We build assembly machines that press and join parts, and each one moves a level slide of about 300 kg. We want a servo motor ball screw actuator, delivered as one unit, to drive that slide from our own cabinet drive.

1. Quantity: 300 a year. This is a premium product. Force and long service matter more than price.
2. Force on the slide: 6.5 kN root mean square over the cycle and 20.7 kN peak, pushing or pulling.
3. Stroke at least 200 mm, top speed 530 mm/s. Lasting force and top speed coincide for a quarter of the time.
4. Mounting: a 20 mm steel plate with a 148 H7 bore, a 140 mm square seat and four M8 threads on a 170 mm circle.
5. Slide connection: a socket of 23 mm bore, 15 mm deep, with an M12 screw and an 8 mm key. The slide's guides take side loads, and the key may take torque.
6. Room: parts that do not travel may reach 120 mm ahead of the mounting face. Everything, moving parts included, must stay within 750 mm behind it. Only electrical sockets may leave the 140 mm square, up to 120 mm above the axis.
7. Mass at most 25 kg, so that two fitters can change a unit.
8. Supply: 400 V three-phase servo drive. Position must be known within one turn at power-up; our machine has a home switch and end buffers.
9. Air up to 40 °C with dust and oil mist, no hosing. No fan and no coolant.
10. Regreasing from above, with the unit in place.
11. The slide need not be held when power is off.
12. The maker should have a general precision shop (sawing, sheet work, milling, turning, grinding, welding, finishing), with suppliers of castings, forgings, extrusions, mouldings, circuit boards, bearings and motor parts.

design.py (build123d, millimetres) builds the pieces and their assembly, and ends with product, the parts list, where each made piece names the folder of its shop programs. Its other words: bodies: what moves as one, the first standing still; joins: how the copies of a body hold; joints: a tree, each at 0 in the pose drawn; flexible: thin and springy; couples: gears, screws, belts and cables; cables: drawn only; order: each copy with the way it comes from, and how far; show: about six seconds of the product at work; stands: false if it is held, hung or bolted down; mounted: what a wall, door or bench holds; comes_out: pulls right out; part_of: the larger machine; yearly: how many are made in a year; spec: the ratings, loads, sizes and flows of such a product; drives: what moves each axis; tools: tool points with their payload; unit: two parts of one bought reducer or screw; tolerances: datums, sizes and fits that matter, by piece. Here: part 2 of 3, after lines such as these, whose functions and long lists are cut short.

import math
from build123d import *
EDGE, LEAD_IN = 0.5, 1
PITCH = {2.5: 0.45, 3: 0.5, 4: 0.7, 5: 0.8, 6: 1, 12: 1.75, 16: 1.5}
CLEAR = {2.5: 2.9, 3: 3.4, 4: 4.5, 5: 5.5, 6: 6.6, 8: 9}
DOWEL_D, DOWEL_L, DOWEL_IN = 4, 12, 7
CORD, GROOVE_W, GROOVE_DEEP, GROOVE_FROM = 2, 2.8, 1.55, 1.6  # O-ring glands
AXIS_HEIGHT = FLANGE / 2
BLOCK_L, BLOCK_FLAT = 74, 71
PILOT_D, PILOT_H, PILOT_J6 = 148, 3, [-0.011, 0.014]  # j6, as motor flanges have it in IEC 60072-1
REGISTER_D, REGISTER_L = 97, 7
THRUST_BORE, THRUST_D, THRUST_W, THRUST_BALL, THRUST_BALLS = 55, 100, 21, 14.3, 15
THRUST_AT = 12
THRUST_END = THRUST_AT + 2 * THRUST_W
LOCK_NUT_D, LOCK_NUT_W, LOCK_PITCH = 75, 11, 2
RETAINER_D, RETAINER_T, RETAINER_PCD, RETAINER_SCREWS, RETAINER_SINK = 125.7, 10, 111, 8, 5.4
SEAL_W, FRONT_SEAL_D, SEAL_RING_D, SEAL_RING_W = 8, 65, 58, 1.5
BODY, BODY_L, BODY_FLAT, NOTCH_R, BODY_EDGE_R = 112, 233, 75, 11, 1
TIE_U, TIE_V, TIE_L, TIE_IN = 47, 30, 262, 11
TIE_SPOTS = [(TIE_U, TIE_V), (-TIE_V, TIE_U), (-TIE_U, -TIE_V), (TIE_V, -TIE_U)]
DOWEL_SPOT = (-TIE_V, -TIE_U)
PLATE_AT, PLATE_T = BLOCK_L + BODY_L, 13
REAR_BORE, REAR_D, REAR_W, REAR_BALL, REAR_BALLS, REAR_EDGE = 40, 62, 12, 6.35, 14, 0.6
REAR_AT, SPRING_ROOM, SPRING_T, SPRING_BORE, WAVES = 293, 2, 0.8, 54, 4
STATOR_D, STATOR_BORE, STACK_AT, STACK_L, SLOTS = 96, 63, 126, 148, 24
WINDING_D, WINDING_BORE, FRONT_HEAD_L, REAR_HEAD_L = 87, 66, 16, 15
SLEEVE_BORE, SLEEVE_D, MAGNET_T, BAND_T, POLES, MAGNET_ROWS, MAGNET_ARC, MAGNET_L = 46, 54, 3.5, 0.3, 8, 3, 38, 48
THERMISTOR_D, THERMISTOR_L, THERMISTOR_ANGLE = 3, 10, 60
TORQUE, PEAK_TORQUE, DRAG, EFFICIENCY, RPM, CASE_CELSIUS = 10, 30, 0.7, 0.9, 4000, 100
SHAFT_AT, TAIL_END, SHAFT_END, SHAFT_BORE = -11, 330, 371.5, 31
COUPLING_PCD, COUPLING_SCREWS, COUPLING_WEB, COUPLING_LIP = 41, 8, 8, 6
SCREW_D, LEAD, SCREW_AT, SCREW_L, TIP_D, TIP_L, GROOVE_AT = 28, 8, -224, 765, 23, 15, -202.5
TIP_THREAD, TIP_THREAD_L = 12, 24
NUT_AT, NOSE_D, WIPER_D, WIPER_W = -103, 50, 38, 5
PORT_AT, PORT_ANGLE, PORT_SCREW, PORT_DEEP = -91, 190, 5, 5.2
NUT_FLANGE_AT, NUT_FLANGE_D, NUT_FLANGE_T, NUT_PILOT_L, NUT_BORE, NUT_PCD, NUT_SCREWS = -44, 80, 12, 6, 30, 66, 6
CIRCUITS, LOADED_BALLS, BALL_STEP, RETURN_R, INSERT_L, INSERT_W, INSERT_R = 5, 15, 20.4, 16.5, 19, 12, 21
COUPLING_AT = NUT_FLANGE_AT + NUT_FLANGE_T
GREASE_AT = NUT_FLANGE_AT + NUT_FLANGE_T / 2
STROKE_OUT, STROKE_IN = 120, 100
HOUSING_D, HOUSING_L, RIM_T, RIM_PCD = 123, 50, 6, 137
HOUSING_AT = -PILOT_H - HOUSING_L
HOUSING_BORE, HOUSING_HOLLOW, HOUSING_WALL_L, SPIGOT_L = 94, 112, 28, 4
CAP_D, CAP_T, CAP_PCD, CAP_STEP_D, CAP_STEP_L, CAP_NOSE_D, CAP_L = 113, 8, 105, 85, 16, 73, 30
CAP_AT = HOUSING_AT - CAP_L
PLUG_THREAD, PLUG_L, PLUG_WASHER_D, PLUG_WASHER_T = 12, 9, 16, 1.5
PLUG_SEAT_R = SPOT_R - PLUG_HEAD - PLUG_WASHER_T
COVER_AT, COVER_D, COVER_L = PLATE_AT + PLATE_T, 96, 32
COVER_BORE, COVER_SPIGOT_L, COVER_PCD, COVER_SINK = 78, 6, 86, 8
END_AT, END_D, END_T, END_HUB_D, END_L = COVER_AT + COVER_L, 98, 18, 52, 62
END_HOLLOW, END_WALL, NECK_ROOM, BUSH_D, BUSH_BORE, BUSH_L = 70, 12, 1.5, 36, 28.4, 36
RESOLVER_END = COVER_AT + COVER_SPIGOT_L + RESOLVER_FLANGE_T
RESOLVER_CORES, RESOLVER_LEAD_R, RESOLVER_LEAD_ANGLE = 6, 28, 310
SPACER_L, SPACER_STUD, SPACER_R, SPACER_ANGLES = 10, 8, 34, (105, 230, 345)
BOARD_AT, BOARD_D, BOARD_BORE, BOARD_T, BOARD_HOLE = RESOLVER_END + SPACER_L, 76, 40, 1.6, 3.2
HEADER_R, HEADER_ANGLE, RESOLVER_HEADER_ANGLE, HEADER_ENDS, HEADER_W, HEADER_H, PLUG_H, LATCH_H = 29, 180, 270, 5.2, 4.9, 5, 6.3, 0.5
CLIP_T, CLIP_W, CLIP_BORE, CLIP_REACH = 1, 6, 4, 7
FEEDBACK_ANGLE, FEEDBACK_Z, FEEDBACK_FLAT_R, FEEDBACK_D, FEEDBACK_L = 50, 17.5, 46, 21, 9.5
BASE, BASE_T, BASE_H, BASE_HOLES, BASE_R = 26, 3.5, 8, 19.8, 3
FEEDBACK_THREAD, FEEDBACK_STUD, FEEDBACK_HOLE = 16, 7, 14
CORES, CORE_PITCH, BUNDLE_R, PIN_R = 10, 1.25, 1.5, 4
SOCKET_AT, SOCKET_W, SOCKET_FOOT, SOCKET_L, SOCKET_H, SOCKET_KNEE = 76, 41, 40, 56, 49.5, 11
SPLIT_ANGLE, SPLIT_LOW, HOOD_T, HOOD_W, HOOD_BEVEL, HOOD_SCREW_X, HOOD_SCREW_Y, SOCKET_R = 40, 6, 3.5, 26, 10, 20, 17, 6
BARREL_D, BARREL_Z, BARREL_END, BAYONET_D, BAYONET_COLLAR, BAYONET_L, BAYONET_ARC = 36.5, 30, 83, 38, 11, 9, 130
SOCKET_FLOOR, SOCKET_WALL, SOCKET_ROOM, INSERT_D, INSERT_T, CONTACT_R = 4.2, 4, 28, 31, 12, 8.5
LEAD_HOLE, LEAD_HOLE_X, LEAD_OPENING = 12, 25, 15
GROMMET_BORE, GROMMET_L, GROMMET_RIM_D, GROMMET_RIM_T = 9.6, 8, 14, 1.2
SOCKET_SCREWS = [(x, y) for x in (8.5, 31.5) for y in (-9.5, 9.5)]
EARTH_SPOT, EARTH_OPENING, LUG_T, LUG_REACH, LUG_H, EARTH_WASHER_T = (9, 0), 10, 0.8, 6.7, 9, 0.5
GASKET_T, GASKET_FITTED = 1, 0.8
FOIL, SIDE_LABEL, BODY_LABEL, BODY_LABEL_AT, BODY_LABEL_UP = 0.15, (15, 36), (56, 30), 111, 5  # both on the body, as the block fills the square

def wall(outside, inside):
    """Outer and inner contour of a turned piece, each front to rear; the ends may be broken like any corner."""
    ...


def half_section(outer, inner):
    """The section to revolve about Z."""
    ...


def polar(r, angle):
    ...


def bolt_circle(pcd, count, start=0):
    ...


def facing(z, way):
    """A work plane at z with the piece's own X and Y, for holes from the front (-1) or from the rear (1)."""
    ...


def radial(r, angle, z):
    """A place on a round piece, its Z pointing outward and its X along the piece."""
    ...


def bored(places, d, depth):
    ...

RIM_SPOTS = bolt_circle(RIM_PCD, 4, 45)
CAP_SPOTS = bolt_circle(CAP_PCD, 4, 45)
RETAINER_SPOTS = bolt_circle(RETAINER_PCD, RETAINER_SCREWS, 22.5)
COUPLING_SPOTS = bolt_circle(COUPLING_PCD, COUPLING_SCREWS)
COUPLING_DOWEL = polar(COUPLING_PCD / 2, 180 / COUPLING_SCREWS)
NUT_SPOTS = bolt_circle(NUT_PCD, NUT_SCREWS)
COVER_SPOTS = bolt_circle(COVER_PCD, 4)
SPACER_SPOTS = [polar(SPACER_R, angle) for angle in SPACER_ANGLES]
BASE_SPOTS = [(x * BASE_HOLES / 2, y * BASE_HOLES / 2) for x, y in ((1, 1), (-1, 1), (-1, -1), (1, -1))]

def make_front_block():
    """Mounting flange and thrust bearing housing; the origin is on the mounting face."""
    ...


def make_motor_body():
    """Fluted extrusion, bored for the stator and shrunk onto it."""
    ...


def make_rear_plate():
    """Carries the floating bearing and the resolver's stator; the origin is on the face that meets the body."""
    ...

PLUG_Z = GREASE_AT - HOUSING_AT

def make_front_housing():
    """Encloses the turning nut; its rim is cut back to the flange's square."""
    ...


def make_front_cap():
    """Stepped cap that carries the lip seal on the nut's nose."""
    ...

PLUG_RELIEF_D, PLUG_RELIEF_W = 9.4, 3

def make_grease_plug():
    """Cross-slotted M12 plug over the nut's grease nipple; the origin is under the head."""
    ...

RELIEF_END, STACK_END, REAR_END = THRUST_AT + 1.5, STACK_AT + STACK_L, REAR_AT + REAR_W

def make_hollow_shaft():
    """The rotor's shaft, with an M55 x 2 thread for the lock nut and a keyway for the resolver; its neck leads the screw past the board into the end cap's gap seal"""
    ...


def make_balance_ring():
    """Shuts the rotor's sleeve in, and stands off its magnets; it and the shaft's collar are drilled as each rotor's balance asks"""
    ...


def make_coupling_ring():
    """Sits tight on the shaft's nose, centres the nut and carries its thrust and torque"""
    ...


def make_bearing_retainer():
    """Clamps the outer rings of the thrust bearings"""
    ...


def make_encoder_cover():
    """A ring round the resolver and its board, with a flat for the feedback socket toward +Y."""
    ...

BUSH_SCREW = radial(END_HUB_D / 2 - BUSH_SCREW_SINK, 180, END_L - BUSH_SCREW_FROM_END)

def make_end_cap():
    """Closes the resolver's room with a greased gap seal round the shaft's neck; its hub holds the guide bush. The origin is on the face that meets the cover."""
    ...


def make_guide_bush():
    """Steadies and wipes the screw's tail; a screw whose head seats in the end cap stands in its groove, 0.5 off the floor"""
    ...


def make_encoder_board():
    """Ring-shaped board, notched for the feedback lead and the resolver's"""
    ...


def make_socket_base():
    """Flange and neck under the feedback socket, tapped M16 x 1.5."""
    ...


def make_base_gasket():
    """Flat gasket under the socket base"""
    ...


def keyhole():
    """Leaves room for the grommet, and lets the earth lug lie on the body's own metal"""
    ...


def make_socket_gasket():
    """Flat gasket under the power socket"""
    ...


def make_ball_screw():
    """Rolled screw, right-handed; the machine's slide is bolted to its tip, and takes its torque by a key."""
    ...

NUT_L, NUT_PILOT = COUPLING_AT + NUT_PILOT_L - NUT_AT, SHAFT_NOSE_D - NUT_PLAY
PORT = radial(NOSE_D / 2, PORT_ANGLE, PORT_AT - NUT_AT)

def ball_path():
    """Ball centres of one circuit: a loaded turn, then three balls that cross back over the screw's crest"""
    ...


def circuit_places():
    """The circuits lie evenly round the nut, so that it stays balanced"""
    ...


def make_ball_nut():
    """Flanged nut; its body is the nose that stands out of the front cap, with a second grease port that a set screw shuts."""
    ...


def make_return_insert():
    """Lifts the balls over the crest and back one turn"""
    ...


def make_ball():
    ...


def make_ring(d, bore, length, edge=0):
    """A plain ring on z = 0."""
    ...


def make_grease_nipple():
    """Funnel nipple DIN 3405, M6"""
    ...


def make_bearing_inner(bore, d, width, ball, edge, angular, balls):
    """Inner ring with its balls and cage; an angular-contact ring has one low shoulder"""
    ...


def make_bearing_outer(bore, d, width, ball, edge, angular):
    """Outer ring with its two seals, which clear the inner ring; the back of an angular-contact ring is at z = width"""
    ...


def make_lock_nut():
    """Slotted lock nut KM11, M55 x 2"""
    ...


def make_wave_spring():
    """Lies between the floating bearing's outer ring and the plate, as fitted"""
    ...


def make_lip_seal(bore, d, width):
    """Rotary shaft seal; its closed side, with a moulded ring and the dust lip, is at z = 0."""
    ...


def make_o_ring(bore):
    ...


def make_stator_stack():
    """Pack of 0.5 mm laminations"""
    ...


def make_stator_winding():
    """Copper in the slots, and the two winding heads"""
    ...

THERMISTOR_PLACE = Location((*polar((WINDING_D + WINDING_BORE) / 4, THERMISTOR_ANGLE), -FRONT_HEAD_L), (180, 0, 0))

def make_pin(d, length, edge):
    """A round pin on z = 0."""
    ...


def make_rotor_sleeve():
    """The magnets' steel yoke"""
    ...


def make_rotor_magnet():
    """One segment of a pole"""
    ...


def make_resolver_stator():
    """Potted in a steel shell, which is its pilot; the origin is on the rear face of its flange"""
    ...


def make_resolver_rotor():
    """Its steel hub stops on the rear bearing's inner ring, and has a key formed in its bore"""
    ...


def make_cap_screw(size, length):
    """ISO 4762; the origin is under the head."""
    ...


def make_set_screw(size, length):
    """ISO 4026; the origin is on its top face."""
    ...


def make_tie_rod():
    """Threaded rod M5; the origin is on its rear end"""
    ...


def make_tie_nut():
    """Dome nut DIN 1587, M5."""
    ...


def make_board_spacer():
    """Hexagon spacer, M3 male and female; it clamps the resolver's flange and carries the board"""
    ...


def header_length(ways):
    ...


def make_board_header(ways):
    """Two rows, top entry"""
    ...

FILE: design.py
def make_lead_plug(ways):
    """Plug housing with its keying rib and latch"""
    with BuildPart() as plug:
        with BuildSketch():
            Rectangle(HEADER_W - 1.7, header_length(ways) - 2)
            with Locations((HEADER_W / 2 - 1, 0)):
                Rectangle(1, 4)
        extrude(amount=PLUG_H)
        with BuildSketch(Plane.XZ):
            with Locations((HEADER_W / 2 - LATCH_H, 1)):
                Polygon((0, 0), (LATCH_H - 0.1, 1), (LATCH_H - 0.1, 1.3), (0, 1.3), align=None)
        extrude(amount=1, both=True)
    return plug.part


def make_feedback_socket():
    """Round metal socket; the origin is under its collar."""
    with BuildPart() as socket:
        revolve(half_section(*wall(
            [(FEEDBACK_THREAD, -FEEDBACK_STUD, EDGE), (FEEDBACK_THREAD, 0), (FEEDBACK_D, 0), (FEEDBACK_D, 1.5), (FEEDBACK_D - 2, 1.5), (FEEDBACK_D - 2, 2.5), (FEEDBACK_D, 2.5), (FEEDBACK_D, FEEDBACK_L, EDGE)],
            [(FEEDBACK_HOLE - 2, -FEEDBACK_STUD), (FEEDBACK_HOLE - 2, 3), (FEEDBACK_D - 3, 3), (FEEDBACK_D - 3, FEEDBACK_L)])), Axis.Z)
        with Locations((FEEDBACK_D / 2 - 1.5, 0, 3)):
            Box(2, 1.5, FEEDBACK_L - 4, align=(Align.CENTER, Align.CENTER, Align.MIN))
    return socket.part


def make_feedback_insert():
    """Insulator with ten pins"""
    with BuildPart() as insert:
        with BuildSketch(Plane.XY.offset(-FEEDBACK_STUD)):
            Circle(FEEDBACK_HOLE / 2 - 1)
        extrude(amount=FEEDBACK_STUD + 3)
        with BuildSketch(Plane.XY.offset(3)):
            with PolarLocations(PIN_R, CORES):
                Circle(0.5)
        extrude(amount=6)
    return insert.part


def split_height(x):
    """The power socket parts along a slope, so that its hood opens over the contacts."""
    return SPLIT_LOW + x * math.tan(math.radians(SPLIT_ANGLE))


SPLIT_TOP = (SOCKET_H - SPLIT_LOW) / math.tan(math.radians(SPLIT_ANGLE))
SPLIT = Plane((HOOD_SCREW_X, 0, split_height(HOOD_SCREW_X))).rotated((0, -SPLIT_ANGLE, 0))
BARREL = Plane((0, 0, BARREL_Z), x_dir=(0, 1, 0), z_dir=(1, 0, 0))
HOOD_SCREWS = [Location(SPLIT) * Pos(0, way * HOOD_SCREW_Y) for way in (-1, 1)]
POWER_CONTACTS, SIGNAL_CONTACTS = bolt_circle(2 * CONTACT_R, 4, 45), [(-2, 0), (2, 0)]


def make_power_socket():
    """Lower half of the angled bayonet socket, with its barrel toward the rear."""
    knee = SOCKET_KNEE + SOCKET_L - SOCKET_FOOT
    with BuildPart(mode=Mode.PRIVATE) as ramp:
        with BuildSketch(Plane.XZ):
            with Locations((BAYONET_D / 2, 0)):
                Rectangle(3, 2.4)
        sweep(path=Edge.make_helix(BAYONET_L * 360 / BAYONET_ARC, BAYONET_L + 2, BAYONET_D / 2), is_frenet=True)
    with BuildPart() as socket:
        with BuildSketch(Plane.XZ):
            Polygon((0, 0), (SOCKET_FOOT, 0), (SOCKET_FOOT, SOCKET_KNEE), (SOCKET_L, knee), (SOCKET_L, SOCKET_H), (0, SOCKET_H), align=None)
        extrude(amount=SOCKET_W / 2, both=True)
        fillet(socket.edges().filter_by(Axis.Z).group_by(Axis.X)[0], SOCKET_R)
        fillet([e for e in socket.edges() if abs(e.center().Y) > SOCKET_W / 2 - 0.1 and e.center().X > SOCKET_FOOT - 0.1], 2)
        with BuildSketch(BARREL.offset(SOCKET_FOOT)):
            Circle(BARREL_D / 2)
        extrude(amount=BARREL_END - SOCKET_FOOT)
        with BuildSketch(BARREL.offset(BARREL_END)):
            Circle(BAYONET_D / 2)
        extrude(amount=-BAYONET_COLLAR)
        chamfer(socket.edges().sort_by(Axis.X)[-1], LEAD_IN)
        with Locations(*[Location(BARREL.offset(BARREL_END - BAYONET_L)) * Rot(0, 0, 110 + 120 * k) for k in range(3)]):
            add(ramp.part, mode=Mode.SUBTRACT)
        split(bisect_by=SPLIT, keep=Keep.BOTTOM)
        with BuildSketch(Plane.XZ):
            inner = SOCKET_FOOT - SOCKET_WALL
            Polygon((SOCKET_WALL, SOCKET_FLOOR), (inner, SOCKET_FLOOR), (inner, SOCKET_KNEE + 2), (SPLIT_TOP - 6, knee - 3), (SPLIT_TOP - 6, SOCKET_H), (SOCKET_WALL, SOCKET_H), align=None)
        extrude(amount=SOCKET_ROOM / 2, both=True, mode=Mode.SUBTRACT)
        mouth = [Location(BARREL.offset(BARREL_END))]
        bored(mouth, INSERT_D, BARREL_END - SOCKET_L)
        bored(mouth, INSERT_D - 5, BARREL_END - SOCKET_FOOT)
        extrude(keyhole(), amount=SOCKET_FLOOR, mode=Mode.SUBTRACT)
        bored(facing(SOCKET_FLOOR, 1)(SOCKET_SCREWS), CLEAR[4], SOCKET_FLOOR)
        bored(HOOD_SCREWS, 2.5, 7)
    return socket.part


def make_socket_hood():
    """Upper half of the power socket: a narrow hood on a sloping flange."""
    def side(inset):
        front, top = 2 + inset, SOCKET_H - inset
        return [(front, 0), (SPLIT_TOP - 2 * inset, 0), (SPLIT_TOP - 2 * inset, top), (front + HOOD_BEVEL - inset / 2, top), (front, top - HOOD_BEVEL + inset / 2)]

    with BuildPart() as hood:
        with BuildSketch():
            with Locations((SOCKET_L, 0)):
                RectangleRounded(2 * SOCKET_L, SOCKET_W, SOCKET_R)
        extrude(amount=SOCKET_H)
        split(bisect_by=SPLIT.offset(HOOD_T), keep=Keep.BOTTOM)
        with BuildPart() as crown:
            with BuildSketch(Plane.XZ):
                Polygon(*side(0), align=None)
            extrude(amount=HOOD_W / 2, both=True)
            chamfer([e for e in crown.edges() if e.center().Z > 1 and e.center().X < SOCKET_FOOT], 0.8)
        split(bisect_by=SPLIT, keep=Keep.TOP)
        with BuildSketch(Plane.XZ):
            Polygon(*side(2), align=None)
        extrude(amount=HOOD_W / 2 - 2, both=True, mode=Mode.SUBTRACT)
        bored([place * Pos(0, 0, HOOD_T) for place in HOOD_SCREWS], CLEAR[2.5], HOOD_T)
    return hood.part


def make_power_insert():
    """Insulator for four power and two signal contacts"""
    with BuildPart() as insert:
        with BuildSketch():
            Circle(INSERT_D / 2)
            with Locations(*POWER_CONTACTS):
                Circle(1.8, mode=Mode.SUBTRACT)
            with Locations(*SIGNAL_CONTACTS):
                Circle(0.8, mode=Mode.SUBTRACT)
        extrude(amount=INSERT_T)
    return insert.part


def make_earth_lug():
    """Angled ring terminal M4"""
    with BuildPart() as lug:
        with BuildSketch():
            Circle(4)
            with Locations((LUG_REACH / 2, 0)):
                Rectangle(LUG_REACH, 3.6)
            Circle(2.15, mode=Mode.SUBTRACT)
        extrude(amount=LUG_T)
        with BuildSketch():
            with Locations((LUG_REACH, 0)):
                Circle(2)
        extrude(amount=LUG_H)
    return lug.part


def make_grommet():
    """Lines the body's lead hole; the origin is under its rim"""
    with BuildPart() as grommet:
        revolve(half_section(*wall([(LEAD_HOLE, -GROMMET_L, EDGE), (LEAD_HOLE, 0), (GROMMET_RIM_D, 0), (GROMMET_RIM_D, GROMMET_RIM_T)],
                                   [(GROMMET_BORE, -GROMMET_L, -EDGE), (GROMMET_BORE, GROMMET_RIM_T, -EDGE)])), Axis.Z)
    return grommet.part


def make_lead_clip():
    """P-clip that keeps the feedback cores off the shaft; its loop lies toward -X"""
    with BuildPart() as clip:
        with BuildSketch(Plane.XZ):
            with Locations(((CLIP_W / 2 - CLIP_REACH) / 2, CLIP_T / 2)):
                Rectangle(CLIP_REACH + CLIP_W / 2, CLIP_T)
            with Locations((-CLIP_REACH, CLIP_T + CLIP_BORE / 2)):
                Circle(CLIP_T + CLIP_BORE / 2)
                Circle(CLIP_BORE / 2, mode=Mode.SUBTRACT)
        extrude(amount=CLIP_W / 2, both=True)
        bored(facing(CLIP_T, 1)([(0, 0)]), BOARD_HOLE, CLIP_T)
    return clip.part


def make_label(length, width):
    with BuildPart() as label:
        with BuildSketch():
            RectangleRounded(length, width, 1.5)
        extrude(amount=FOIL)
    return label.part


def station(x, turn=0):
    """The place of a round piece: its Z runs to the rear along the screw, its Y points up."""
    return Location(Plane((x, 0, AXIS_HEIGHT), x_dir=(0, 1, 0), z_dir=(1, 0, 0))) * Rot(0, 0, turn)


def heads(x, way, spots):
    """Places of screws whose heads bear at a station and look to the front (-1) or to the rear (1)."""
    return [station(x) * place for place in facing(0, way)(spots)]


BODY_TOP = Pos(SOCKET_AT, 0, AXIS_HEIGHT + BODY / 2)
SOCKET = BODY_TOP * Pos(0, 0, GASKET_FITTED)
CONTACTS = SOCKET * Location(BARREL.offset(SOCKET_L - 4))
FEEDBACK = station(COVER_AT) * radial(FEEDBACK_FLAT_R + GASKET_FITTED, FEEDBACK_ANGLE, FEEDBACK_Z)
CLIP = station(BOARD_AT + BOARD_T, SPACER_ANGLES[0]) * Pos(SPACER_R, 0)
HEADER, RESOLVER_HEADER = (station(BOARD_AT + BOARD_T, angle) * Pos(HEADER_R, 0) * Rot(0, 0, 180) for angle in (HEADER_ANGLE, RESOLVER_HEADER_ANGLE))
O_RING_Z = GROOVE_FROM + GROOVE_W / 2
MAGNET_STEP = (STACK_L - 2) / MAGNET_ROWS

if __name__ == "__main__":
    thrust = (THRUST_BORE, THRUST_D, THRUST_W, THRUST_BALL, LEAD_IN, True)
    rear = (REAR_BORE, REAR_D, REAR_W, REAR_BALL, REAR_EDGE, False)
    thrust_places = [station(THRUST_AT), station(THRUST_END) * Rot(180, 0, 0)]
    thrust_inner, thrust_outer = make_bearing_inner(*thrust, THRUST_BALLS), make_bearing_outer(*thrust)
    ball, return_insert, wiper = make_ball(), make_return_insert(), make_ring(WIPER_D, SCREW_D + 0.3, WIPER_W)
    magnet, magnet_d = make_rotor_magnet(), SLEEVE_D + 2 * MAGNET_T
    dowel, spacer = make_pin(DOWEL_D, DOWEL_L, 0.4), make_board_spacer()
    body_o_ring, cover_o_ring = make_o_ring(REGISTER_D - 3), make_o_ring(COVER_BORE - 3)
    power_contact, signal_contact = make_pin(3.6, 28, 0.6), make_pin(1.6, 28, 0.3)
    m2_5x8, m3x8, m4x8, m4x12, m4x16, m4x50 = (make_cap_screw(*size) for size in ((2.5, 8), (3, 8), (4, 8), (4, 12), (4, 16), (4, 50)))
    m5x16, m6x16, m6x25 = (make_cap_screw(*size) for size in ((5, 16), (6, 16), (6, 25)))
    tie_rod, tie_nut = make_tie_rod(), make_tie_nut()
    assembly = Compound(children=[
        station(0) * make_front_block(),  # Front block-1
        station(BLOCK_L) * make_motor_body(),  # Motor body-1
        station(PLATE_AT) * make_rear_plate(),  # Rear plate-1
        station(HOUSING_AT) * make_front_housing(),  # Front housing-1
        station(CAP_AT) * make_front_cap(),  # Front cap-1
        station(GREASE_AT) * radial(PLUG_SEAT_R + PLUG_WASHER_T, 90, 0) * make_grease_plug(),  # Grease plug-1
        station(THRUST_AT - RETAINER_T) * make_bearing_retainer(),  # Bearing retainer-1
        station(COVER_AT, FEEDBACK_ANGLE - 90) * make_encoder_cover(),  # Encoder cover-1
        station(END_AT) * make_end_cap(),  # End cap-1
        station(END_AT + END_L - BUSH_L) * make_guide_bush(),  # Guide bush-1
        station(SHAFT_AT) * make_hollow_shaft(),  # Hollow shaft-1
        station(COUPLING_AT) * make_coupling_ring(),  # Coupling ring-1
        station(STACK_END) * make_balance_ring(),  # Balance ring-1
        station(BOARD_AT) * make_encoder_board(),  # Encoder board-1
        FEEDBACK * make_socket_base(),  # Socket base-1
        BODY_TOP * make_socket_gasket(),  # Socket gasket-1
        FEEDBACK * Pos(0, 0, -GASKET_FITTED) * make_base_gasket(),  # Base gasket-1
        station(SCREW_AT) * make_ball_screw(),  # Ball screw-1
        station(NUT_AT) * make_ball_nut(),  # Ball nut-1
        *[station(NUT_AT) * place * Pos(*centre) * ball for place in circuit_places() for centre in ball_path()],  # Ball
        *[station(NUT_AT) * place * return_insert for place in circuit_places()],  # Return insert
        *[station(NUT_AT + z) * wiper for z in (1, NUT_L - WIPER_W)],  # Nut wiper
        station(GREASE_AT) * radial(NUT_FLANGE_D / 2, 90, 0) * make_grease_nipple(),  # Grease nipple, thread lock-1
        station(NUT_AT) * PORT * Pos(0, 0, PORT_SCREW - PORT_DEEP) * make_set_screw(PORT_SCREW, PORT_SCREW),  # Port screw, thread lock-1
        station(STACK_AT) * make_stator_stack(),  # Stator stack-1
        station(STACK_AT) * make_stator_winding(),  # Stator winding-1
        station(STACK_AT) * THERMISTOR_PLACE * Pos(0, 0, -THERMISTOR_L) * make_pin(THERMISTOR_D, THERMISTOR_L + 2, 0.4),  # Thermistor-1
        station(STACK_AT) * make_rotor_sleeve(),  # Rotor sleeve-1
        *[station(STACK_AT + 1.3 + row * MAGNET_STEP, 360 * pole / POLES) * magnet for row in range(MAGNET_ROWS) for pole in range(POLES)],  # Rotor magnet
        station(STACK_AT) * make_ring(magnet_d + 2 * BAND_T, magnet_d, STACK_L),  # Magnet band-1
        *[place * thrust_inner for place in thrust_places],  # Thrust bearing inner
        *[place * thrust_outer for place in thrust_places],  # Thrust bearing outer
        station(THRUST_AT - LOCK_NUT_W) * make_lock_nut(),  # Lock nut, thread lock-1
        station(REAR_AT) * make_bearing_inner(*rear, REAR_BALLS),  # Rear bearing inner-1
        station(REAR_AT) * make_bearing_outer(*rear),  # Rear bearing outer-1
        station(REAR_END) * make_wave_spring(),  # Wave spring-1
        station(CAP_AT) * make_lip_seal(NOSE_D, FRONT_SEAL_D, SEAL_W),  # Front lip seal-1
        station(GREASE_AT) * radial(PLUG_SEAT_R, 90, 0) * make_ring(PLUG_WASHER_D, PLUG_THREAD + 0.2, PLUG_WASHER_T),  # Plug washer-1
        *[station(x) * body_o_ring for x in (BLOCK_L + O_RING_Z, PLATE_AT - O_RING_Z)],  # Body O-ring
        *[station(x) * cover_o_ring for x in (COVER_AT + O_RING_Z, END_AT - O_RING_Z)],  # Cover O-ring
        station(RESOLVER_END) * make_resolver_stator(),  # Resolver stator-1
        station(REAR_END) * make_resolver_rotor(),  # Resolver rotor-1
        *[place * spacer for place in heads(RESOLVER_END, 1, SPACER_SPOTS)],  # Board spacer, thread lock
        HEADER * make_board_header(CORES),  # Board header-1
        HEADER * Pos(0, 0, 1) * make_lead_plug(CORES),  # Lead plug-1
        RESOLVER_HEADER * make_board_header(RESOLVER_CORES),  # Resolver header-1
        RESOLVER_HEADER * Pos(0, 0, 1) * make_lead_plug(RESOLVER_CORES),  # Resolver plug-1
        FEEDBACK * Pos(0, 0, BASE_H) * make_feedback_socket(),  # Feedback socket-1
        FEEDBACK * Pos(0, 0, BASE_H) * make_feedback_insert(),  # Feedback insert-1
        SOCKET * make_power_socket(),  # Power socket-1
        SOCKET * make_socket_hood(),  # Socket hood-1
        SOCKET * Location(BARREL.offset(SOCKET_L)) * make_power_insert(),  # Power insert-1
        *[CONTACTS * Pos(*spot) * power_contact for spot in POWER_CONTACTS],  # Power contact
        *[CONTACTS * Pos(*spot) * signal_contact for spot in SIGNAL_CONTACTS],  # Signal contact
        BODY_TOP * Pos(*EARTH_SPOT) * make_earth_lug(),  # Earth lug-1
        BODY_TOP * Pos(*EARTH_SPOT, LUG_T) * make_ring(9, 4.3, EARTH_WASHER_T),  # Earth washer-1
        BODY_TOP * Pos(LEAD_HOLE_X, 0) * make_grommet(),  # Grommet-1
        CLIP * make_lead_clip(),  # Lead clip-1
        Pos(BODY_LABEL_AT, BODY / 2, AXIS_HEIGHT) * Rot(-90, 0, 0) * make_label(*SIDE_LABEL),  # Side label-1
        Pos(BODY_LABEL_AT, -BODY / 2, AXIS_HEIGHT + BODY_LABEL_UP) * Rot(90, 0, 0) * make_label(*BODY_LABEL),  # Rating label-1
        station(BLOCK_L - DOWEL_IN) * Pos(*DOWEL_SPOT) * dowel,  # Dowel-1
        station(PLATE_AT + DOWEL_IN - DOWEL_L) * Pos(*DOWEL_SPOT) * dowel,  # Dowel-2
        station(SHAFT_AT + DOWEL_IN - DOWEL_L) * Pos(*COUPLING_DOWEL) * dowel,  # Dowel-3
        *[place * m4x16 for place in heads(HOUSING_AT - CAP_T, -1, CAP_SPOTS)],  # Cap screw
        *[place * m6x16 for place in heads(-PILOT_H - RIM_T, -1, RIM_SPOTS)],  # Housing screw
        *[place * m6x25 for place in heads(NUT_FLANGE_AT, -1, NUT_SPOTS)],  # Nut screw, thread lock
        *[place * m5x16 for place in heads(SHAFT_AT - COUPLING_WEB, -1, COUPLING_SPOTS)],  # Coupling screw, thread lock
        *[place * m5x16 for place in heads(THRUST_AT - RETAINER_T + RETAINER_SINK, -1, RETAINER_SPOTS)],  # Retainer screw, thread lock
        *[place * tie_rod for place in heads(BLOCK_L - TIE_IN + TIE_L, 1, TIE_SPOTS)],  # Tie rod
        *[place * tie_nut for place in heads(COVER_AT, 1, TIE_SPOTS)],  # Tie nut
        *[place * m4x50 for place in heads(END_AT + END_T - COVER_SINK, 1, COVER_SPOTS)],  # Cover screw
        *[place * m3x8 for place in (CLIP * Pos(0, 0, CLIP_T), *heads(BOARD_AT + BOARD_T, 1, SPACER_SPOTS[1:]))],  # Board screw, thread lock
        *[FEEDBACK * Pos(*spot, BASE_T) * m2_5x8 for spot in BASE_SPOTS],  # Base screw
        *[SOCKET * Pos(*spot, SOCKET_FLOOR) * m4x12 for spot in SOCKET_SCREWS],  # Socket screw
        BODY_TOP * Pos(*EARTH_SPOT, LUG_T + EARTH_WASHER_T) * m4x8,  # Earth screw-1
        *[SOCKET * place * Pos(0, 0, HOOD_T) * m2_5x8 for place in HOOD_SCREWS],  # Hood screw
        station(END_AT) * BUSH_SCREW * make_cap_screw(2.5, 6),  # Bush screw, thread lock-1
    ])


def copies(name, count):
    return [f"{name}-{k + 1}" for k in range(count)]


def thread(male, size, start, end, pitch=None):
    return {"male": male, "d": size, "pitch": pitch or PITCH[size], "from": list(start), "to": list(end)}


def point(place, x=0, y=0, z=0):
    return [round(v, 2) for v in (place * Pos(x, y, z)).position]


def power_lead(contact, drop, end):
    """From a contact forward and down through the body's lead hole, to the winding's front head"""
    hole = point(SOCKET, LEAD_HOLE_X + drop[0], drop[1], 0)
    return [["frame", point(CONTACTS, *contact), FRONT], ["frame", [*hole[:2], hole[2] + 6], DOWN], ["frame", [*hole[:2], hole[2] - GROMMET_L], DOWN], ["frame", end, REAR]]


def in_bundle(k, cores, r, angle, height, rise=0, onward=0, way=1):
    """A core's place in a bundle that runs round the shaft over the board, counter-clockwise or, if way is -1, clockwise"""
    place = station(BOARD_AT + BOARD_T + height, angle) * Pos(r, onward)
    along, out = polar(BUNDLE_R * cores / CORES, 360 * k / cores)
    return ["frame", point(place, out, 0, along), [rise, *polar(way, angle + 90)]]


def in_plug(k, cores, header):
    """A core's place in the two rows of its plug"""
    row, column = divmod(k, cores // 2)
    return ["frame", point(header, (row - 0.5) * CORE_PITCH, (column - (cores / 2 - 1) / 2) * CORE_PITCH, 1 + PLUG_H), FRONT]


def feedback_core(k):
    """From a pin of the feedback socket, through the clip, to its place in the board's plug"""
    return [["frame", point(FEEDBACK, *polar(PIN_R, 360 * k / CORES), BASE_H - FEEDBACK_STUD), [-v for v in OUTWARD]],
            in_bundle(k, CORES, HEADER_R + 3, FEEDBACK_ANGLE + 8, 3, rise=0.8),
            *[in_bundle(k, CORES, SPACER_R - CLIP_REACH, SPACER_ANGLES[0], CLIP_T + CLIP_BORE / 2, onward=way * CLIP_W / 2) for way in (-1, 1)],
            in_bundle(k, CORES, HEADER_R - 1, HEADER_ANGLE - 25, 13, rise=0.4), in_plug(k, CORES, HEADER)]


def resolver_core(k):
    """From the resolver's stator, through the board's notch, to its place in the resolver's plug"""
    out, aside = polar(BUNDLE_R * RESOLVER_CORES / CORES, 360 * k / RESOLVER_CORES)
    rising = [["frame", point(station(x, RESOLVER_LEAD_ANGLE), r + out, aside), REAR] for x, r in ((RESOLVER_END, RESOLVER_LEAD_R), (BOARD_AT + BOARD_T, HEADER_R + 3))]
    return [*rising, in_bundle(k, RESOLVER_CORES, HEADER_R + 1, (RESOLVER_LEAD_ANGLE + RESOLVER_HEADER_ANGLE) / 2, 14, way=-1), in_plug(k, RESOLVER_CORES, RESOLVER_HEADER)]


def on_seat(d, z):
    return [*(round(v, 3) for v in polar(d / 2, 45)), z]


def fits(*seats, faces=(), datums=None):
    """What is held closer than the general tolerance. Seats are (diameter, z, band) and, if they must run true, the zone for their axis;
    faces are (diameter, z, plus or minus); the datums are a face and a seat, each (diameter, z)."""
    rounds = [{"at": on_seat(d, z), "size": band, "ra": 0.8, **({"position": zone[0]} if zone else {})} for d, z, band, *zone in seats]
    return {"general": "ISO 2768-mK", **({"datums": [on_seat(*datum) for datum in datums]} if datums else {}),
            "features": [*rounds, *({"at": on_seat(d, z), "place": within} for d, z, within in faces)]}


def gland_floor(d, z):
    """The floor of an O-ring groove whose middle is at z, as a seat."""
    return d - 2 * GROOVE_DEEP, z, "js9"


def on_winding(angle, out=0):
    return point(station(STACK_AT - FRONT_HEAD_L - out), *polar((WINDING_D + WINDING_BORE) / 4, angle))


def step(names, way, travel):
    return {"put": [names] if isinstance(names, str) else names, "from": way, "travel": travel}


FRONT, REAR, UP, DOWN, NEAR = [-1, 0, 0], [1, 0, 0], [0, 0, 1], [0, 0, -1], [0, -1, 0]
OUTWARD, HOOD_WAY = [0, *polar(1, FEEDBACK_ANGLE)], list(SPLIT.z_dir)
BALL_SCREW = "ball screw 28 x 8, 765 long, with preloaded flanged nut, pilot ground to h5"
STATOR = "frameless servo motor stator 96 x 148, 3 phases, 400 V, 10 N m, 11 A"
ROTOR = "frameless servo motor rotor 62 x 148, 8 poles"
RESOLVER = "62 x 38 x 17, frameless, brushless, single speed, 7 V 10 kHz, 10 arcmin, 155 C"
THRUST_BEARING = "angular contact ball bearing 7211 B-2RZ, 55 x 100 x 21, matched for light preload, sealed, greased for life with polyurea grease"
REAR_BEARING = "ball bearing 61908-2RZ C3, 40 x 62 x 12, sealed, greased for life with polyurea grease"
POWER_SOCKET, FEEDBACK_SOCKET = "angled bayonet power socket, 4 + 2 poles, 630 V 36 A", "round feedback socket, 10 poles, M16 x 1.5"
THRUST, PEAK_THRUST = ((torque - DRAG) * EFFICIENCY * 2000 * math.pi / LEAD // 100 * 100 for torque in (TORQUE, PEAK_TORQUE))
CORE_COLOURS = ("white", "red", "yellow", "green", "orange", "brown", "black", "blue", "grey", "purple")
ALUMINIUM, BLACK, BRIGHT = "aluminium 6061-T6", "#202222 paint", "aluminium"
NUT_SET = ["Ball nut-1", *copies("Ball", CIRCUITS * len(ball_path())), *copies("Return insert", CIRCUITS), *copies("Nut wiper", 2)]
ROTOR_SET = ["Rotor sleeve-1", *copies("Rotor magnet", POLES * MAGNET_ROWS), "Magnet band-1"]

product = {
    "name": "Hollow-shaft servo motor ball screw actuator",
    "yearly": 300,
    "pieces": {
        "Front block": {"folder": "front_block", "material": ALUMINIUM, "finish": BLACK},  # its mounting face is masked and stays bright; one finish is given
        "Motor body": {"folder": "motor_body", "material": "aluminium 6063-T6", "finish": BLACK},
        "Rear plate": {"folder": "rear_plate", "material": ALUMINIUM, "finish": BLACK},
        "Front housing": {"folder": "front_housing", "material": ALUMINIUM, "finish": BRIGHT,
                          "threads": [thread(False, PLUG_THREAD, (0, PLUG_SEAT_R, PLUG_Z), (0, HOUSING_BORE / 2, PLUG_Z))]},
        "Front cap": {"folder": "front_cap", "material": ALUMINIUM, "finish": BRIGHT},
        "Grease plug": {"folder": "grease_plug", "material": "brass C360", "finish": "nickel", "threads": [thread(True, PLUG_THREAD, (0, 0, -PLUG_L), (0, 0, -PLUG_RELIEF_W))]},

        "Bearing retainer": {"folder": "bearing_retainer", "material": "alloy steel 42CrMo4", "finish": "blackened steel"},
        "Encoder cover": {"folder": "encoder_cover", "material": ALUMINIUM, "finish": BLACK},
        "End cap": {"folder": "end_cap", "material": ALUMINIUM, "finish": "#a09e98 anodised aluminium"},
        "Guide bush": {"folder": "guide_bush", "material": "phenolic laminate", "finish": "#4a3020 plastic"},
        "Hollow shaft": {"folder": "hollow_shaft", "material": "alloy steel 42CrMo4", "finish": "steel"},
        "Coupling ring": {"folder": "coupling_ring", "material": "alloy steel 42CrMo4", "finish": "blackened steel"},
        "Balance ring": {"folder": "balance_ring", "material": "steel C45", "finish": "blackened steel"},
        "Encoder board": {"folder": "encoder_board", "material": "FR4", "finish": "green plastic"},
        "Socket base": {"folder": "socket_base", "material": ALUMINIUM, "finish": BLACK},
        "Socket gasket": {"folder": "socket_gasket", "material": "silicone", "finish": "black rubber"},
        "Base gasket": {"folder": "base_gasket", "material": "silicone", "finish": "black rubber"},
        "Ball screw": {"bought": BALL_SCREW, "material": "hardened shaft steel", "finish": "steel", "grams": 3200,
                       "threads": [thread(False, TIP_THREAD, (0, 0, 0), (0, 0, TIP_THREAD_L))]},
        "Ball nut": {"bought": BALL_SCREW, "material": "case-hardening steel 16MnCr5", "finish": "steel", "grams": 900,
                     "threads": [thread(False, 6, (0, NUT_FLANGE_D / 2, GREASE_AT - NUT_AT), (0, NUT_FLANGE_D / 2 - 8, GREASE_AT - NUT_AT)),
                                 thread(False, PORT_SCREW, point(PORT), point(PORT, z=-PORT_DEEP))]},
        "Ball": {"bought": BALL_SCREW, "material": "bearing steel 100Cr6", "finish": "chrome", "grams": 0.44},
        "Return insert": {"bought": BALL_SCREW, "material": "PA6-GF30", "finish": "red plastic", "grams": 1.2},
        "Nut wiper": {"bought": BALL_SCREW, "material": "TPU", "finish": "black rubber", "grams": 3},
        "Grease nipple, thread lock": {"bought": "funnel grease nipple DIN 3405 M6", "material": "mild steel S235", "finish": "zinc steel", "grams": 2, "threads": [thread(True, 6, (0, 0, 0), (0, 0, -6))]},
        "Stator stack": {"bought": STATOR, "material": "electrical steel M400-50A", "finish": "#5a5f66 steel", "grams": 3200},
        "Stator winding": {"bought": STATOR, "material": "copper", "finish": "copper", "grams": 1400},
        "Thermistor": {"bought": "PTC thermistor 155 C, DIN 44081", "material": "epoxy", "finish": "blue plastic", "grams": 0.2},
        "Rotor sleeve": {"bought": ROTOR, "material": "mild steel S235", "finish": "steel", "grams": 730},
        "Rotor magnet": {"bought": ROTOR, "material": "NdFeB", "finish": "nickel", "grams": 24},
        "Magnet band": {"bought": ROTOR, "material": "aramid fibre", "finish": "#c9a227 plastic", "grams": 11},
        "Thrust bearing inner": {"bought": THRUST_BEARING, "material": "bearing steel 100Cr6", "finish": "steel", "grams": 360},
        "Thrust bearing outer": {"bought": THRUST_BEARING, "material": "bearing steel 100Cr6", "finish": "steel", "grams": 260},
        "Lock nut, thread lock": {"bought": "bearing lock nut DIN 981 KM11, M55 x 2, 75 x 11", "material": "steel C45", "finish": "blackened steel", "grams": 160,
                     "threads": [thread(False, THRUST_BORE, (0, 0, 0), (0, 0, LOCK_NUT_W), LOCK_PITCH)]},
        "Rear bearing inner": {"bought": REAR_BEARING, "material": "bearing steel 100Cr6", "finish": "steel", "grams": 55},
        "Rear bearing outer": {"bought": REAR_BEARING, "material": "bearing steel 100Cr6", "finish": "steel", "grams": 55},
        "Wave spring": {"bought": "wave spring washer 54 x 61 x 0.8, 4 waves, free height 3.2, 280 N at 2", "material": "spring steel", "finish": "blackened steel", "grams": 4, "flexible": True},
        "Front lip seal": {"bought": "rotary shaft lip seal DIN 3760 AS 50 x 65 x 8", "material": "rubber FKM", "finish": "#4a4a48 rubber", "grams": 14},
        "Plug washer": {"bought": "sealing ring DIN 7603 A 12 x 16 x 1.5", "material": "aluminium 1050-H14", "finish": BRIGHT, "grams": 0.3},
        "Body O-ring": {"bought": "ORING 94x2", "material": "rubber FKM"},
        "Cover O-ring": {"bought": "ORING 75x2", "material": "rubber FKM"},
        "Resolver stator": {"bought": f"resolver stator {RESOLVER}", "material": "stainless steel 430", "finish": "steel", "grams": 135},
        "Resolver rotor": {"bought": f"resolver rotor {RESOLVER}", "material": "stainless steel 430", "finish": "steel", "grams": 115},
        "Board spacer, thread lock": {"bought": "hexagon spacer M3 x 10, male 8 long and female", "material": "brass C360", "finish": "brass", "grams": 2.3,
                         "threads": [thread(True, 3, (0, 0, 0), (0, 0, -SPACER_STUD)), thread(False, 3, (0, 0, SPACER_L), (0, 0, SPACER_L - 7))]},
        "Board header": {"bought": "Harwin Gecko latching header G125-MV11005L2P, 10 ways, 150 C", "material": "PA6-GF30 V0", "finish": "black plastic", "grams": 0.4},
        "Lead plug": {"bought": "Harwin Gecko plug G125-2041096L0, 10 ways, 150 C", "material": "PA6-GF30 V0", "finish": "grey plastic", "grams": 0.3},
        "Resolver header": {"bought": "Harwin Gecko latching header G125-MV10605L2P, 6 ways, 150 C", "material": "PA6-GF30 V0", "finish": "black plastic", "grams": 0.3},
        "Resolver plug": {"bought": "Harwin Gecko plug G125-2040696L0, 6 ways, 150 C", "material": "PA6-GF30 V0", "finish": "grey plastic", "grams": 0.2},
        "Feedback socket": {"bought": FEEDBACK_SOCKET, "material": "brass C360", "finish": "nickel", "grams": 15, "threads": [thread(True, FEEDBACK_THREAD, (0, 0, 0), (0, 0, -FEEDBACK_STUD))]},
        "Feedback insert": {"bought": FEEDBACK_SOCKET, "material": "PBT-GF30 V0", "finish": "black plastic", "grams": 2},
        "Power socket": {"bought": POWER_SOCKET, "material": "zinc", "finish": BLACK, "grams": 240,
                         "threads": [thread(False, 2.5, point(place), point(place, z=-7)) for place in HOOD_SCREWS]},
        "Socket hood": {"bought": "hood for the angled power socket", "material": "zinc", "finish": BLACK, "grams": 70},  # hood and both sockets come with their own seals, left undrawn
        "Power insert": {"bought": POWER_SOCKET, "material": "PBT-GF30 V0", "finish": "grey plastic", "grams": 13},
        "Power contact": {"bought": POWER_SOCKET, "material": "brass C360", "finish": "brass", "grams": 2.4},
        "Signal contact": {"bought": POWER_SOCKET, "material": "brass C360", "finish": "brass", "grams": 0.5},
        "Earth lug": {"bought": "angled ring terminal M4, 2.5 mm2", "material": "copper", "finish": "tin", "grams": 1.2},
        "Earth washer": {"bought": "DIN137 M4"},
        "Grommet": {"bought": "push-in cable grommet for a 12 hole", "material": "silicone", "finish": "black rubber", "grams": 0.5},
        "Lead clip": {"bought": "P-clip 4, for M3, heat-stabilised", "material": "PA6", "finish": "white plastic", "grams": 0.2},
        "Side label": {"bought": "self-adhesive foil label 15 x 36", "material": "PET", "finish": "#c8c4a4 plastic", "grams": 0.1},
        "Rating label": {"bought": "self-adhesive foil label 56 x 30", "material": "PET", "finish": "#55585c plastic", "grams": 0.3},
        "Dowel": {"bought": "ISO2338 4x12"},
        **{name: {"bought": size, "finish": "blackened steel"} for name, size in {
            "Cap screw": "ISO4762 M4x16", "Housing screw": "ISO4762 M6x16", "Nut screw, thread lock": "ISO4762 M6x25", "Coupling screw, thread lock": "ISO4762 M5x16",
            "Retainer screw, thread lock": "ISO4762 M5x16", "Tie rod": f"ROD M5x{TIE_L}", "Tie nut": "DIN1587 M5", "Cover screw": "ISO4762 M4x50", "Board screw, thread lock": "ISO4762 M3x8",
            "Base screw": "ISO4762 M2.5x8", "Socket screw": "ISO4762 M4x12", "Earth screw": "ISO4762 M4x8", "Hood screw": "ISO4762 M2.5x8",
            "Port screw, thread lock": "ISO4026 M5x5", "Bush screw, thread lock": "ISO4762 M2.5x6"}.items()},
    },
    "bodies": {
        "frame": ["Front block-1"],
        "rotor": ["Hollow shaft-1", "Coupling ring-1", "Lock nut, thread lock-1", "Dowel-3", "Grease nipple, thread lock-1", "Port screw, thread lock-1", "Balance ring-1", "Resolver rotor-1",
                  "Rear bearing inner-1", *NUT_SET, *ROTOR_SET, *copies("Thrust bearing inner", 2), *copies("Nut screw, thread lock", NUT_SCREWS),
                  *copies("Coupling screw, thread lock", COUPLING_SCREWS)],
        "screw": ["Ball screw-1"],
    },
    # The rotor's sleeve slides on cold and is bonded with a retaining compound for 200 C: the peak torque is 0.06 MPa on it.
    # Seal, wipers and grommet are oversize as sold, and drawn as fitted
    "joins": [
        ["Stator stack-1", "Motor body-1", "press"], ["Thermistor-1", "Stator winding-1", "glue"], ["Rotor sleeve-1", "Hollow shaft-1", "glue"],
        *[[ring, "Hollow shaft-1", "press"] for ring in ("Coupling ring-1", *copies("Thrust bearing inner", 2), "Balance ring-1", "Rear bearing inner-1", "Resolver rotor-1")],
        *[[wiper, "Ball nut-1", "press"] for wiper in copies("Nut wiper", 2)], ["Front lip seal-1", "Front cap-1", "press"], ["Grommet-1", "Motor body-1", "press"],
        ["Dowel-1", "Front block-1", "press"], ["Dowel-2", "Rear plate-1", "press"], ["Dowel-3", "Hollow shaft-1", "press"],
        ["Lead plug-1", "Board header-1", "snap"], ["Board header-1", "Encoder board-1", "solder"],
        ["Resolver plug-1", "Resolver header-1", "snap"], ["Resolver header-1", "Encoder board-1", "solder"],
        ["Side label-1", "Motor body-1", "glue"], ["Rating label-1", "Motor body-1", "glue"],
    ],
    "joints": [
        {"name": "rotor", "type": "hinge", "on": "frame", "moves": "rotor", "at": [THRUST_AT + THRUST_W, 0, AXIS_HEIGHT], "axis": REAR},
        # The screw has no stop collars and can be run off its nut, onto an arbor: the machine's slide has the home switch, the limit switches and the buffers.
        {"name": "stroke", "type": "slide", "on": "frame", "moves": "screw", "at": [NUT_AT, 0, AXIS_HEIGHT], "axis": FRONT, "range": [-STROKE_IN, STROKE_OUT], "comes_out": True},
    ],
    "couples": [{"follows": "rotor", "drive": "stroke", "ratio": 360 / LEAD, "between": ["Ball nut-1", "Ball screw-1"], "unit": True}],
    "drives": [{"joint": "stroke", "by": ["Stator stack-1", "Rotor sleeve-1"], "rated": THRUST, "peak": PEAK_THRUST, "speed": RPM * LEAD // 60, "brake": False}],
    # The payload is the machine's slide, which runs level on guides of its own. This is the version without a brake: an upright slide needs a brake of its own.
    "tools": [{"on": "Ball screw-1", "at": [SCREW_AT, 0, AXIS_HEIGHT], "payload_kg": 300}],
    # Rails, all from the cabinet drive:
    #   motor, 3 x 400 V from a 560 V link, 11 A lasting and 33 A peak: power socket, leads U, V, W of 2.5 mm2, winding; earth to its own screw, on bare metal
    #   resolver, 7 V at 10 kHz, 0.05 A, and its sine and cosine back to the drive: feedback socket, six cores, encoder board, the resolver's six cores
    #   motor data and commutation offset, 5 V, 0.01 A, and I2C: feedback socket, four cores, the encoder board's memory
    # The thermistor's pair runs through the power socket to the drive's temperature input. The drive counts turns from the machine's home switch, which it seeks after power-up.
    # The stop button and the limit switches go to the drive: it brakes with the motor (70 ms and 18 mm from top speed, on its own link if the mains fail), then cuts the torque on two channels.
    "cables": [
        {"d": 3, "finish": "black rubber", "through": power_lead(POWER_CONTACTS[0], (-1, 3.1), on_winding(84))},
        {"d": 3, "finish": "brown rubber", "through": power_lead(POWER_CONTACTS[1], (-3.2, 0), on_winding(90))},
        {"d": 3, "finish": "grey rubber", "through": power_lead(POWER_CONTACTS[2], (-1, -3.1), on_winding(96))},
        {"d": 3, "finish": "green rubber", "through": [["frame", point(CONTACTS, *POWER_CONTACTS[3]), FRONT], ["frame", point(BODY_TOP, EARTH_SPOT[0] + LUG_REACH, 0, LUG_H), DOWN]]},
        *[{"d": 1, "finish": "blue rubber", "through": power_lead(spot, (2, 2.5 + spot[0] / 3), on_winding(THERMISTOR_ANGLE - spot[0] / 2.5, 2))} for spot in SIGNAL_CONTACTS],
        *[{"d": 0.9, "finish": f"{colour} rubber", "through": feedback_core(k)} for k, colour in enumerate(CORE_COLOURS)],
        *[{"d": 0.9, "finish": f"{colour} rubber", "through": resolver_core(k)} for k, colour in enumerate(CORE_COLOURS[:3] + CORE_COLOURS[5:8])],
    ],
    # O-rings go in greased; the lip seal is packed with grease between its lips, and so are the grooves of the gap seal.
    "order": [
        {"put": ["Front block-1"]},
        step("Dowel-1", REAR, 20), step("Body O-ring-1", REAR, 15),
        {"group": "rotor", "steps": [
            {"put": ["Hollow shaft-1"]}, step(ROTOR_SET, REAR, 250), step("Balance ring-1", REAR, 100), step("Dowel-3", FRONT, 15),
            # Balanced here to G2.5 (40 g mm) on its bearing seats, by drilling the shaft's collar and the balance ring
            step(["Rear bearing inner-1", "Rear bearing outer-1"], REAR, 85), step("Resolver rotor-1", REAR, 70),
            step(["Thrust bearing inner-2", "Thrust bearing outer-2"], FRONT, 75), step(["Thrust bearing inner-1", "Thrust bearing outer-1"], FRONT, 55),
            step("Lock nut, thread lock-1", FRONT, 35)]},
        step("@rotor", FRONT, 380),
        step("Bearing retainer-1", FRONT, 35), step(copies("Retainer screw, thread lock", RETAINER_SCREWS), FRONT, 45),
        {"group": "stator", "steps": [{"put": ["Motor body-1"]}, step(["Stator stack-1", "Stator winding-1"], FRONT, 220),  # into the body at 160 C
                                     step("Thermistor-1", FRONT, 50), step("Grommet-1", UP, 15)]},
        step("@stator", REAR, 305),  # on a guide fixture, against the magnets' pull
        {"group": "plate", "steps": [{"put": ["Rear plate-1"]}, step("Dowel-2", FRONT, 25), step("Body O-ring-2", FRONT, 20), step("Cover O-ring-1", REAR, 15), step("Wave spring-1", FRONT, 25)]},
        step("@plate", REAR, 85), step(copies("Tie rod", 4), REAR, 275), step(copies("Tie nut", 4), REAR, 15),  # grade 8.8 at 3 N m, as the body grows more than the rods when hot
        step("Resolver stator-1", REAR, 65),  # nothing is aligned by hand: the test bench measures its angle to the winding, and writes that into the board's memory
        step(copies("Board spacer, thread lock", 3), REAR, 20),
        {"group": "board", "steps": [{"put": ["Encoder board-1"]}, step(["Board header-1", "Resolver header-1"], REAR, 10)]},
        step("@board", REAR, 40), step("Lead clip-1", REAR, 15), step(copies("Board screw, thread lock", 3), REAR, 20), step("Resolver plug-1", REAR, 15),
        step("Encoder cover-1", REAR, 55), step("Base gasket-1", OUTWARD, 15), step("Socket base-1", OUTWARD, 20), step(copies("Base screw", 4), OUTWARD, 25),
        step(["Feedback socket-1", "Feedback insert-1"], OUTWARD, 20), step("Lead plug-1", REAR, 15),
        {"group": "end cap", "steps": [{"put": ["End cap-1"]}, step("Cover O-ring-2", FRONT, 15), step("Guide bush-1", REAR, 40), step("Bush screw, thread lock-1", NEAR, 35)]},
        step("@end cap", REAR, 30), step(copies("Cover screw", 4), REAR, 105),
        step("Socket gasket-1", UP, 20), step(["Power socket-1", "Power insert-1", *copies("Power contact", 4), *copies("Signal contact", 2)], UP, 30),
        step(copies("Socket screw", 4), UP, 60), step("Earth lug-1", UP, 55), step("Earth washer-1", UP, 55), step("Earth screw-1", UP, 65),
        step("Socket hood-1", UP, 50), step(copies("Hood screw", 2), HOOD_WAY, 45),
        step("Coupling ring-1", FRONT, 20), step(copies("Coupling screw, thread lock", COUPLING_SCREWS), FRONT, 35),
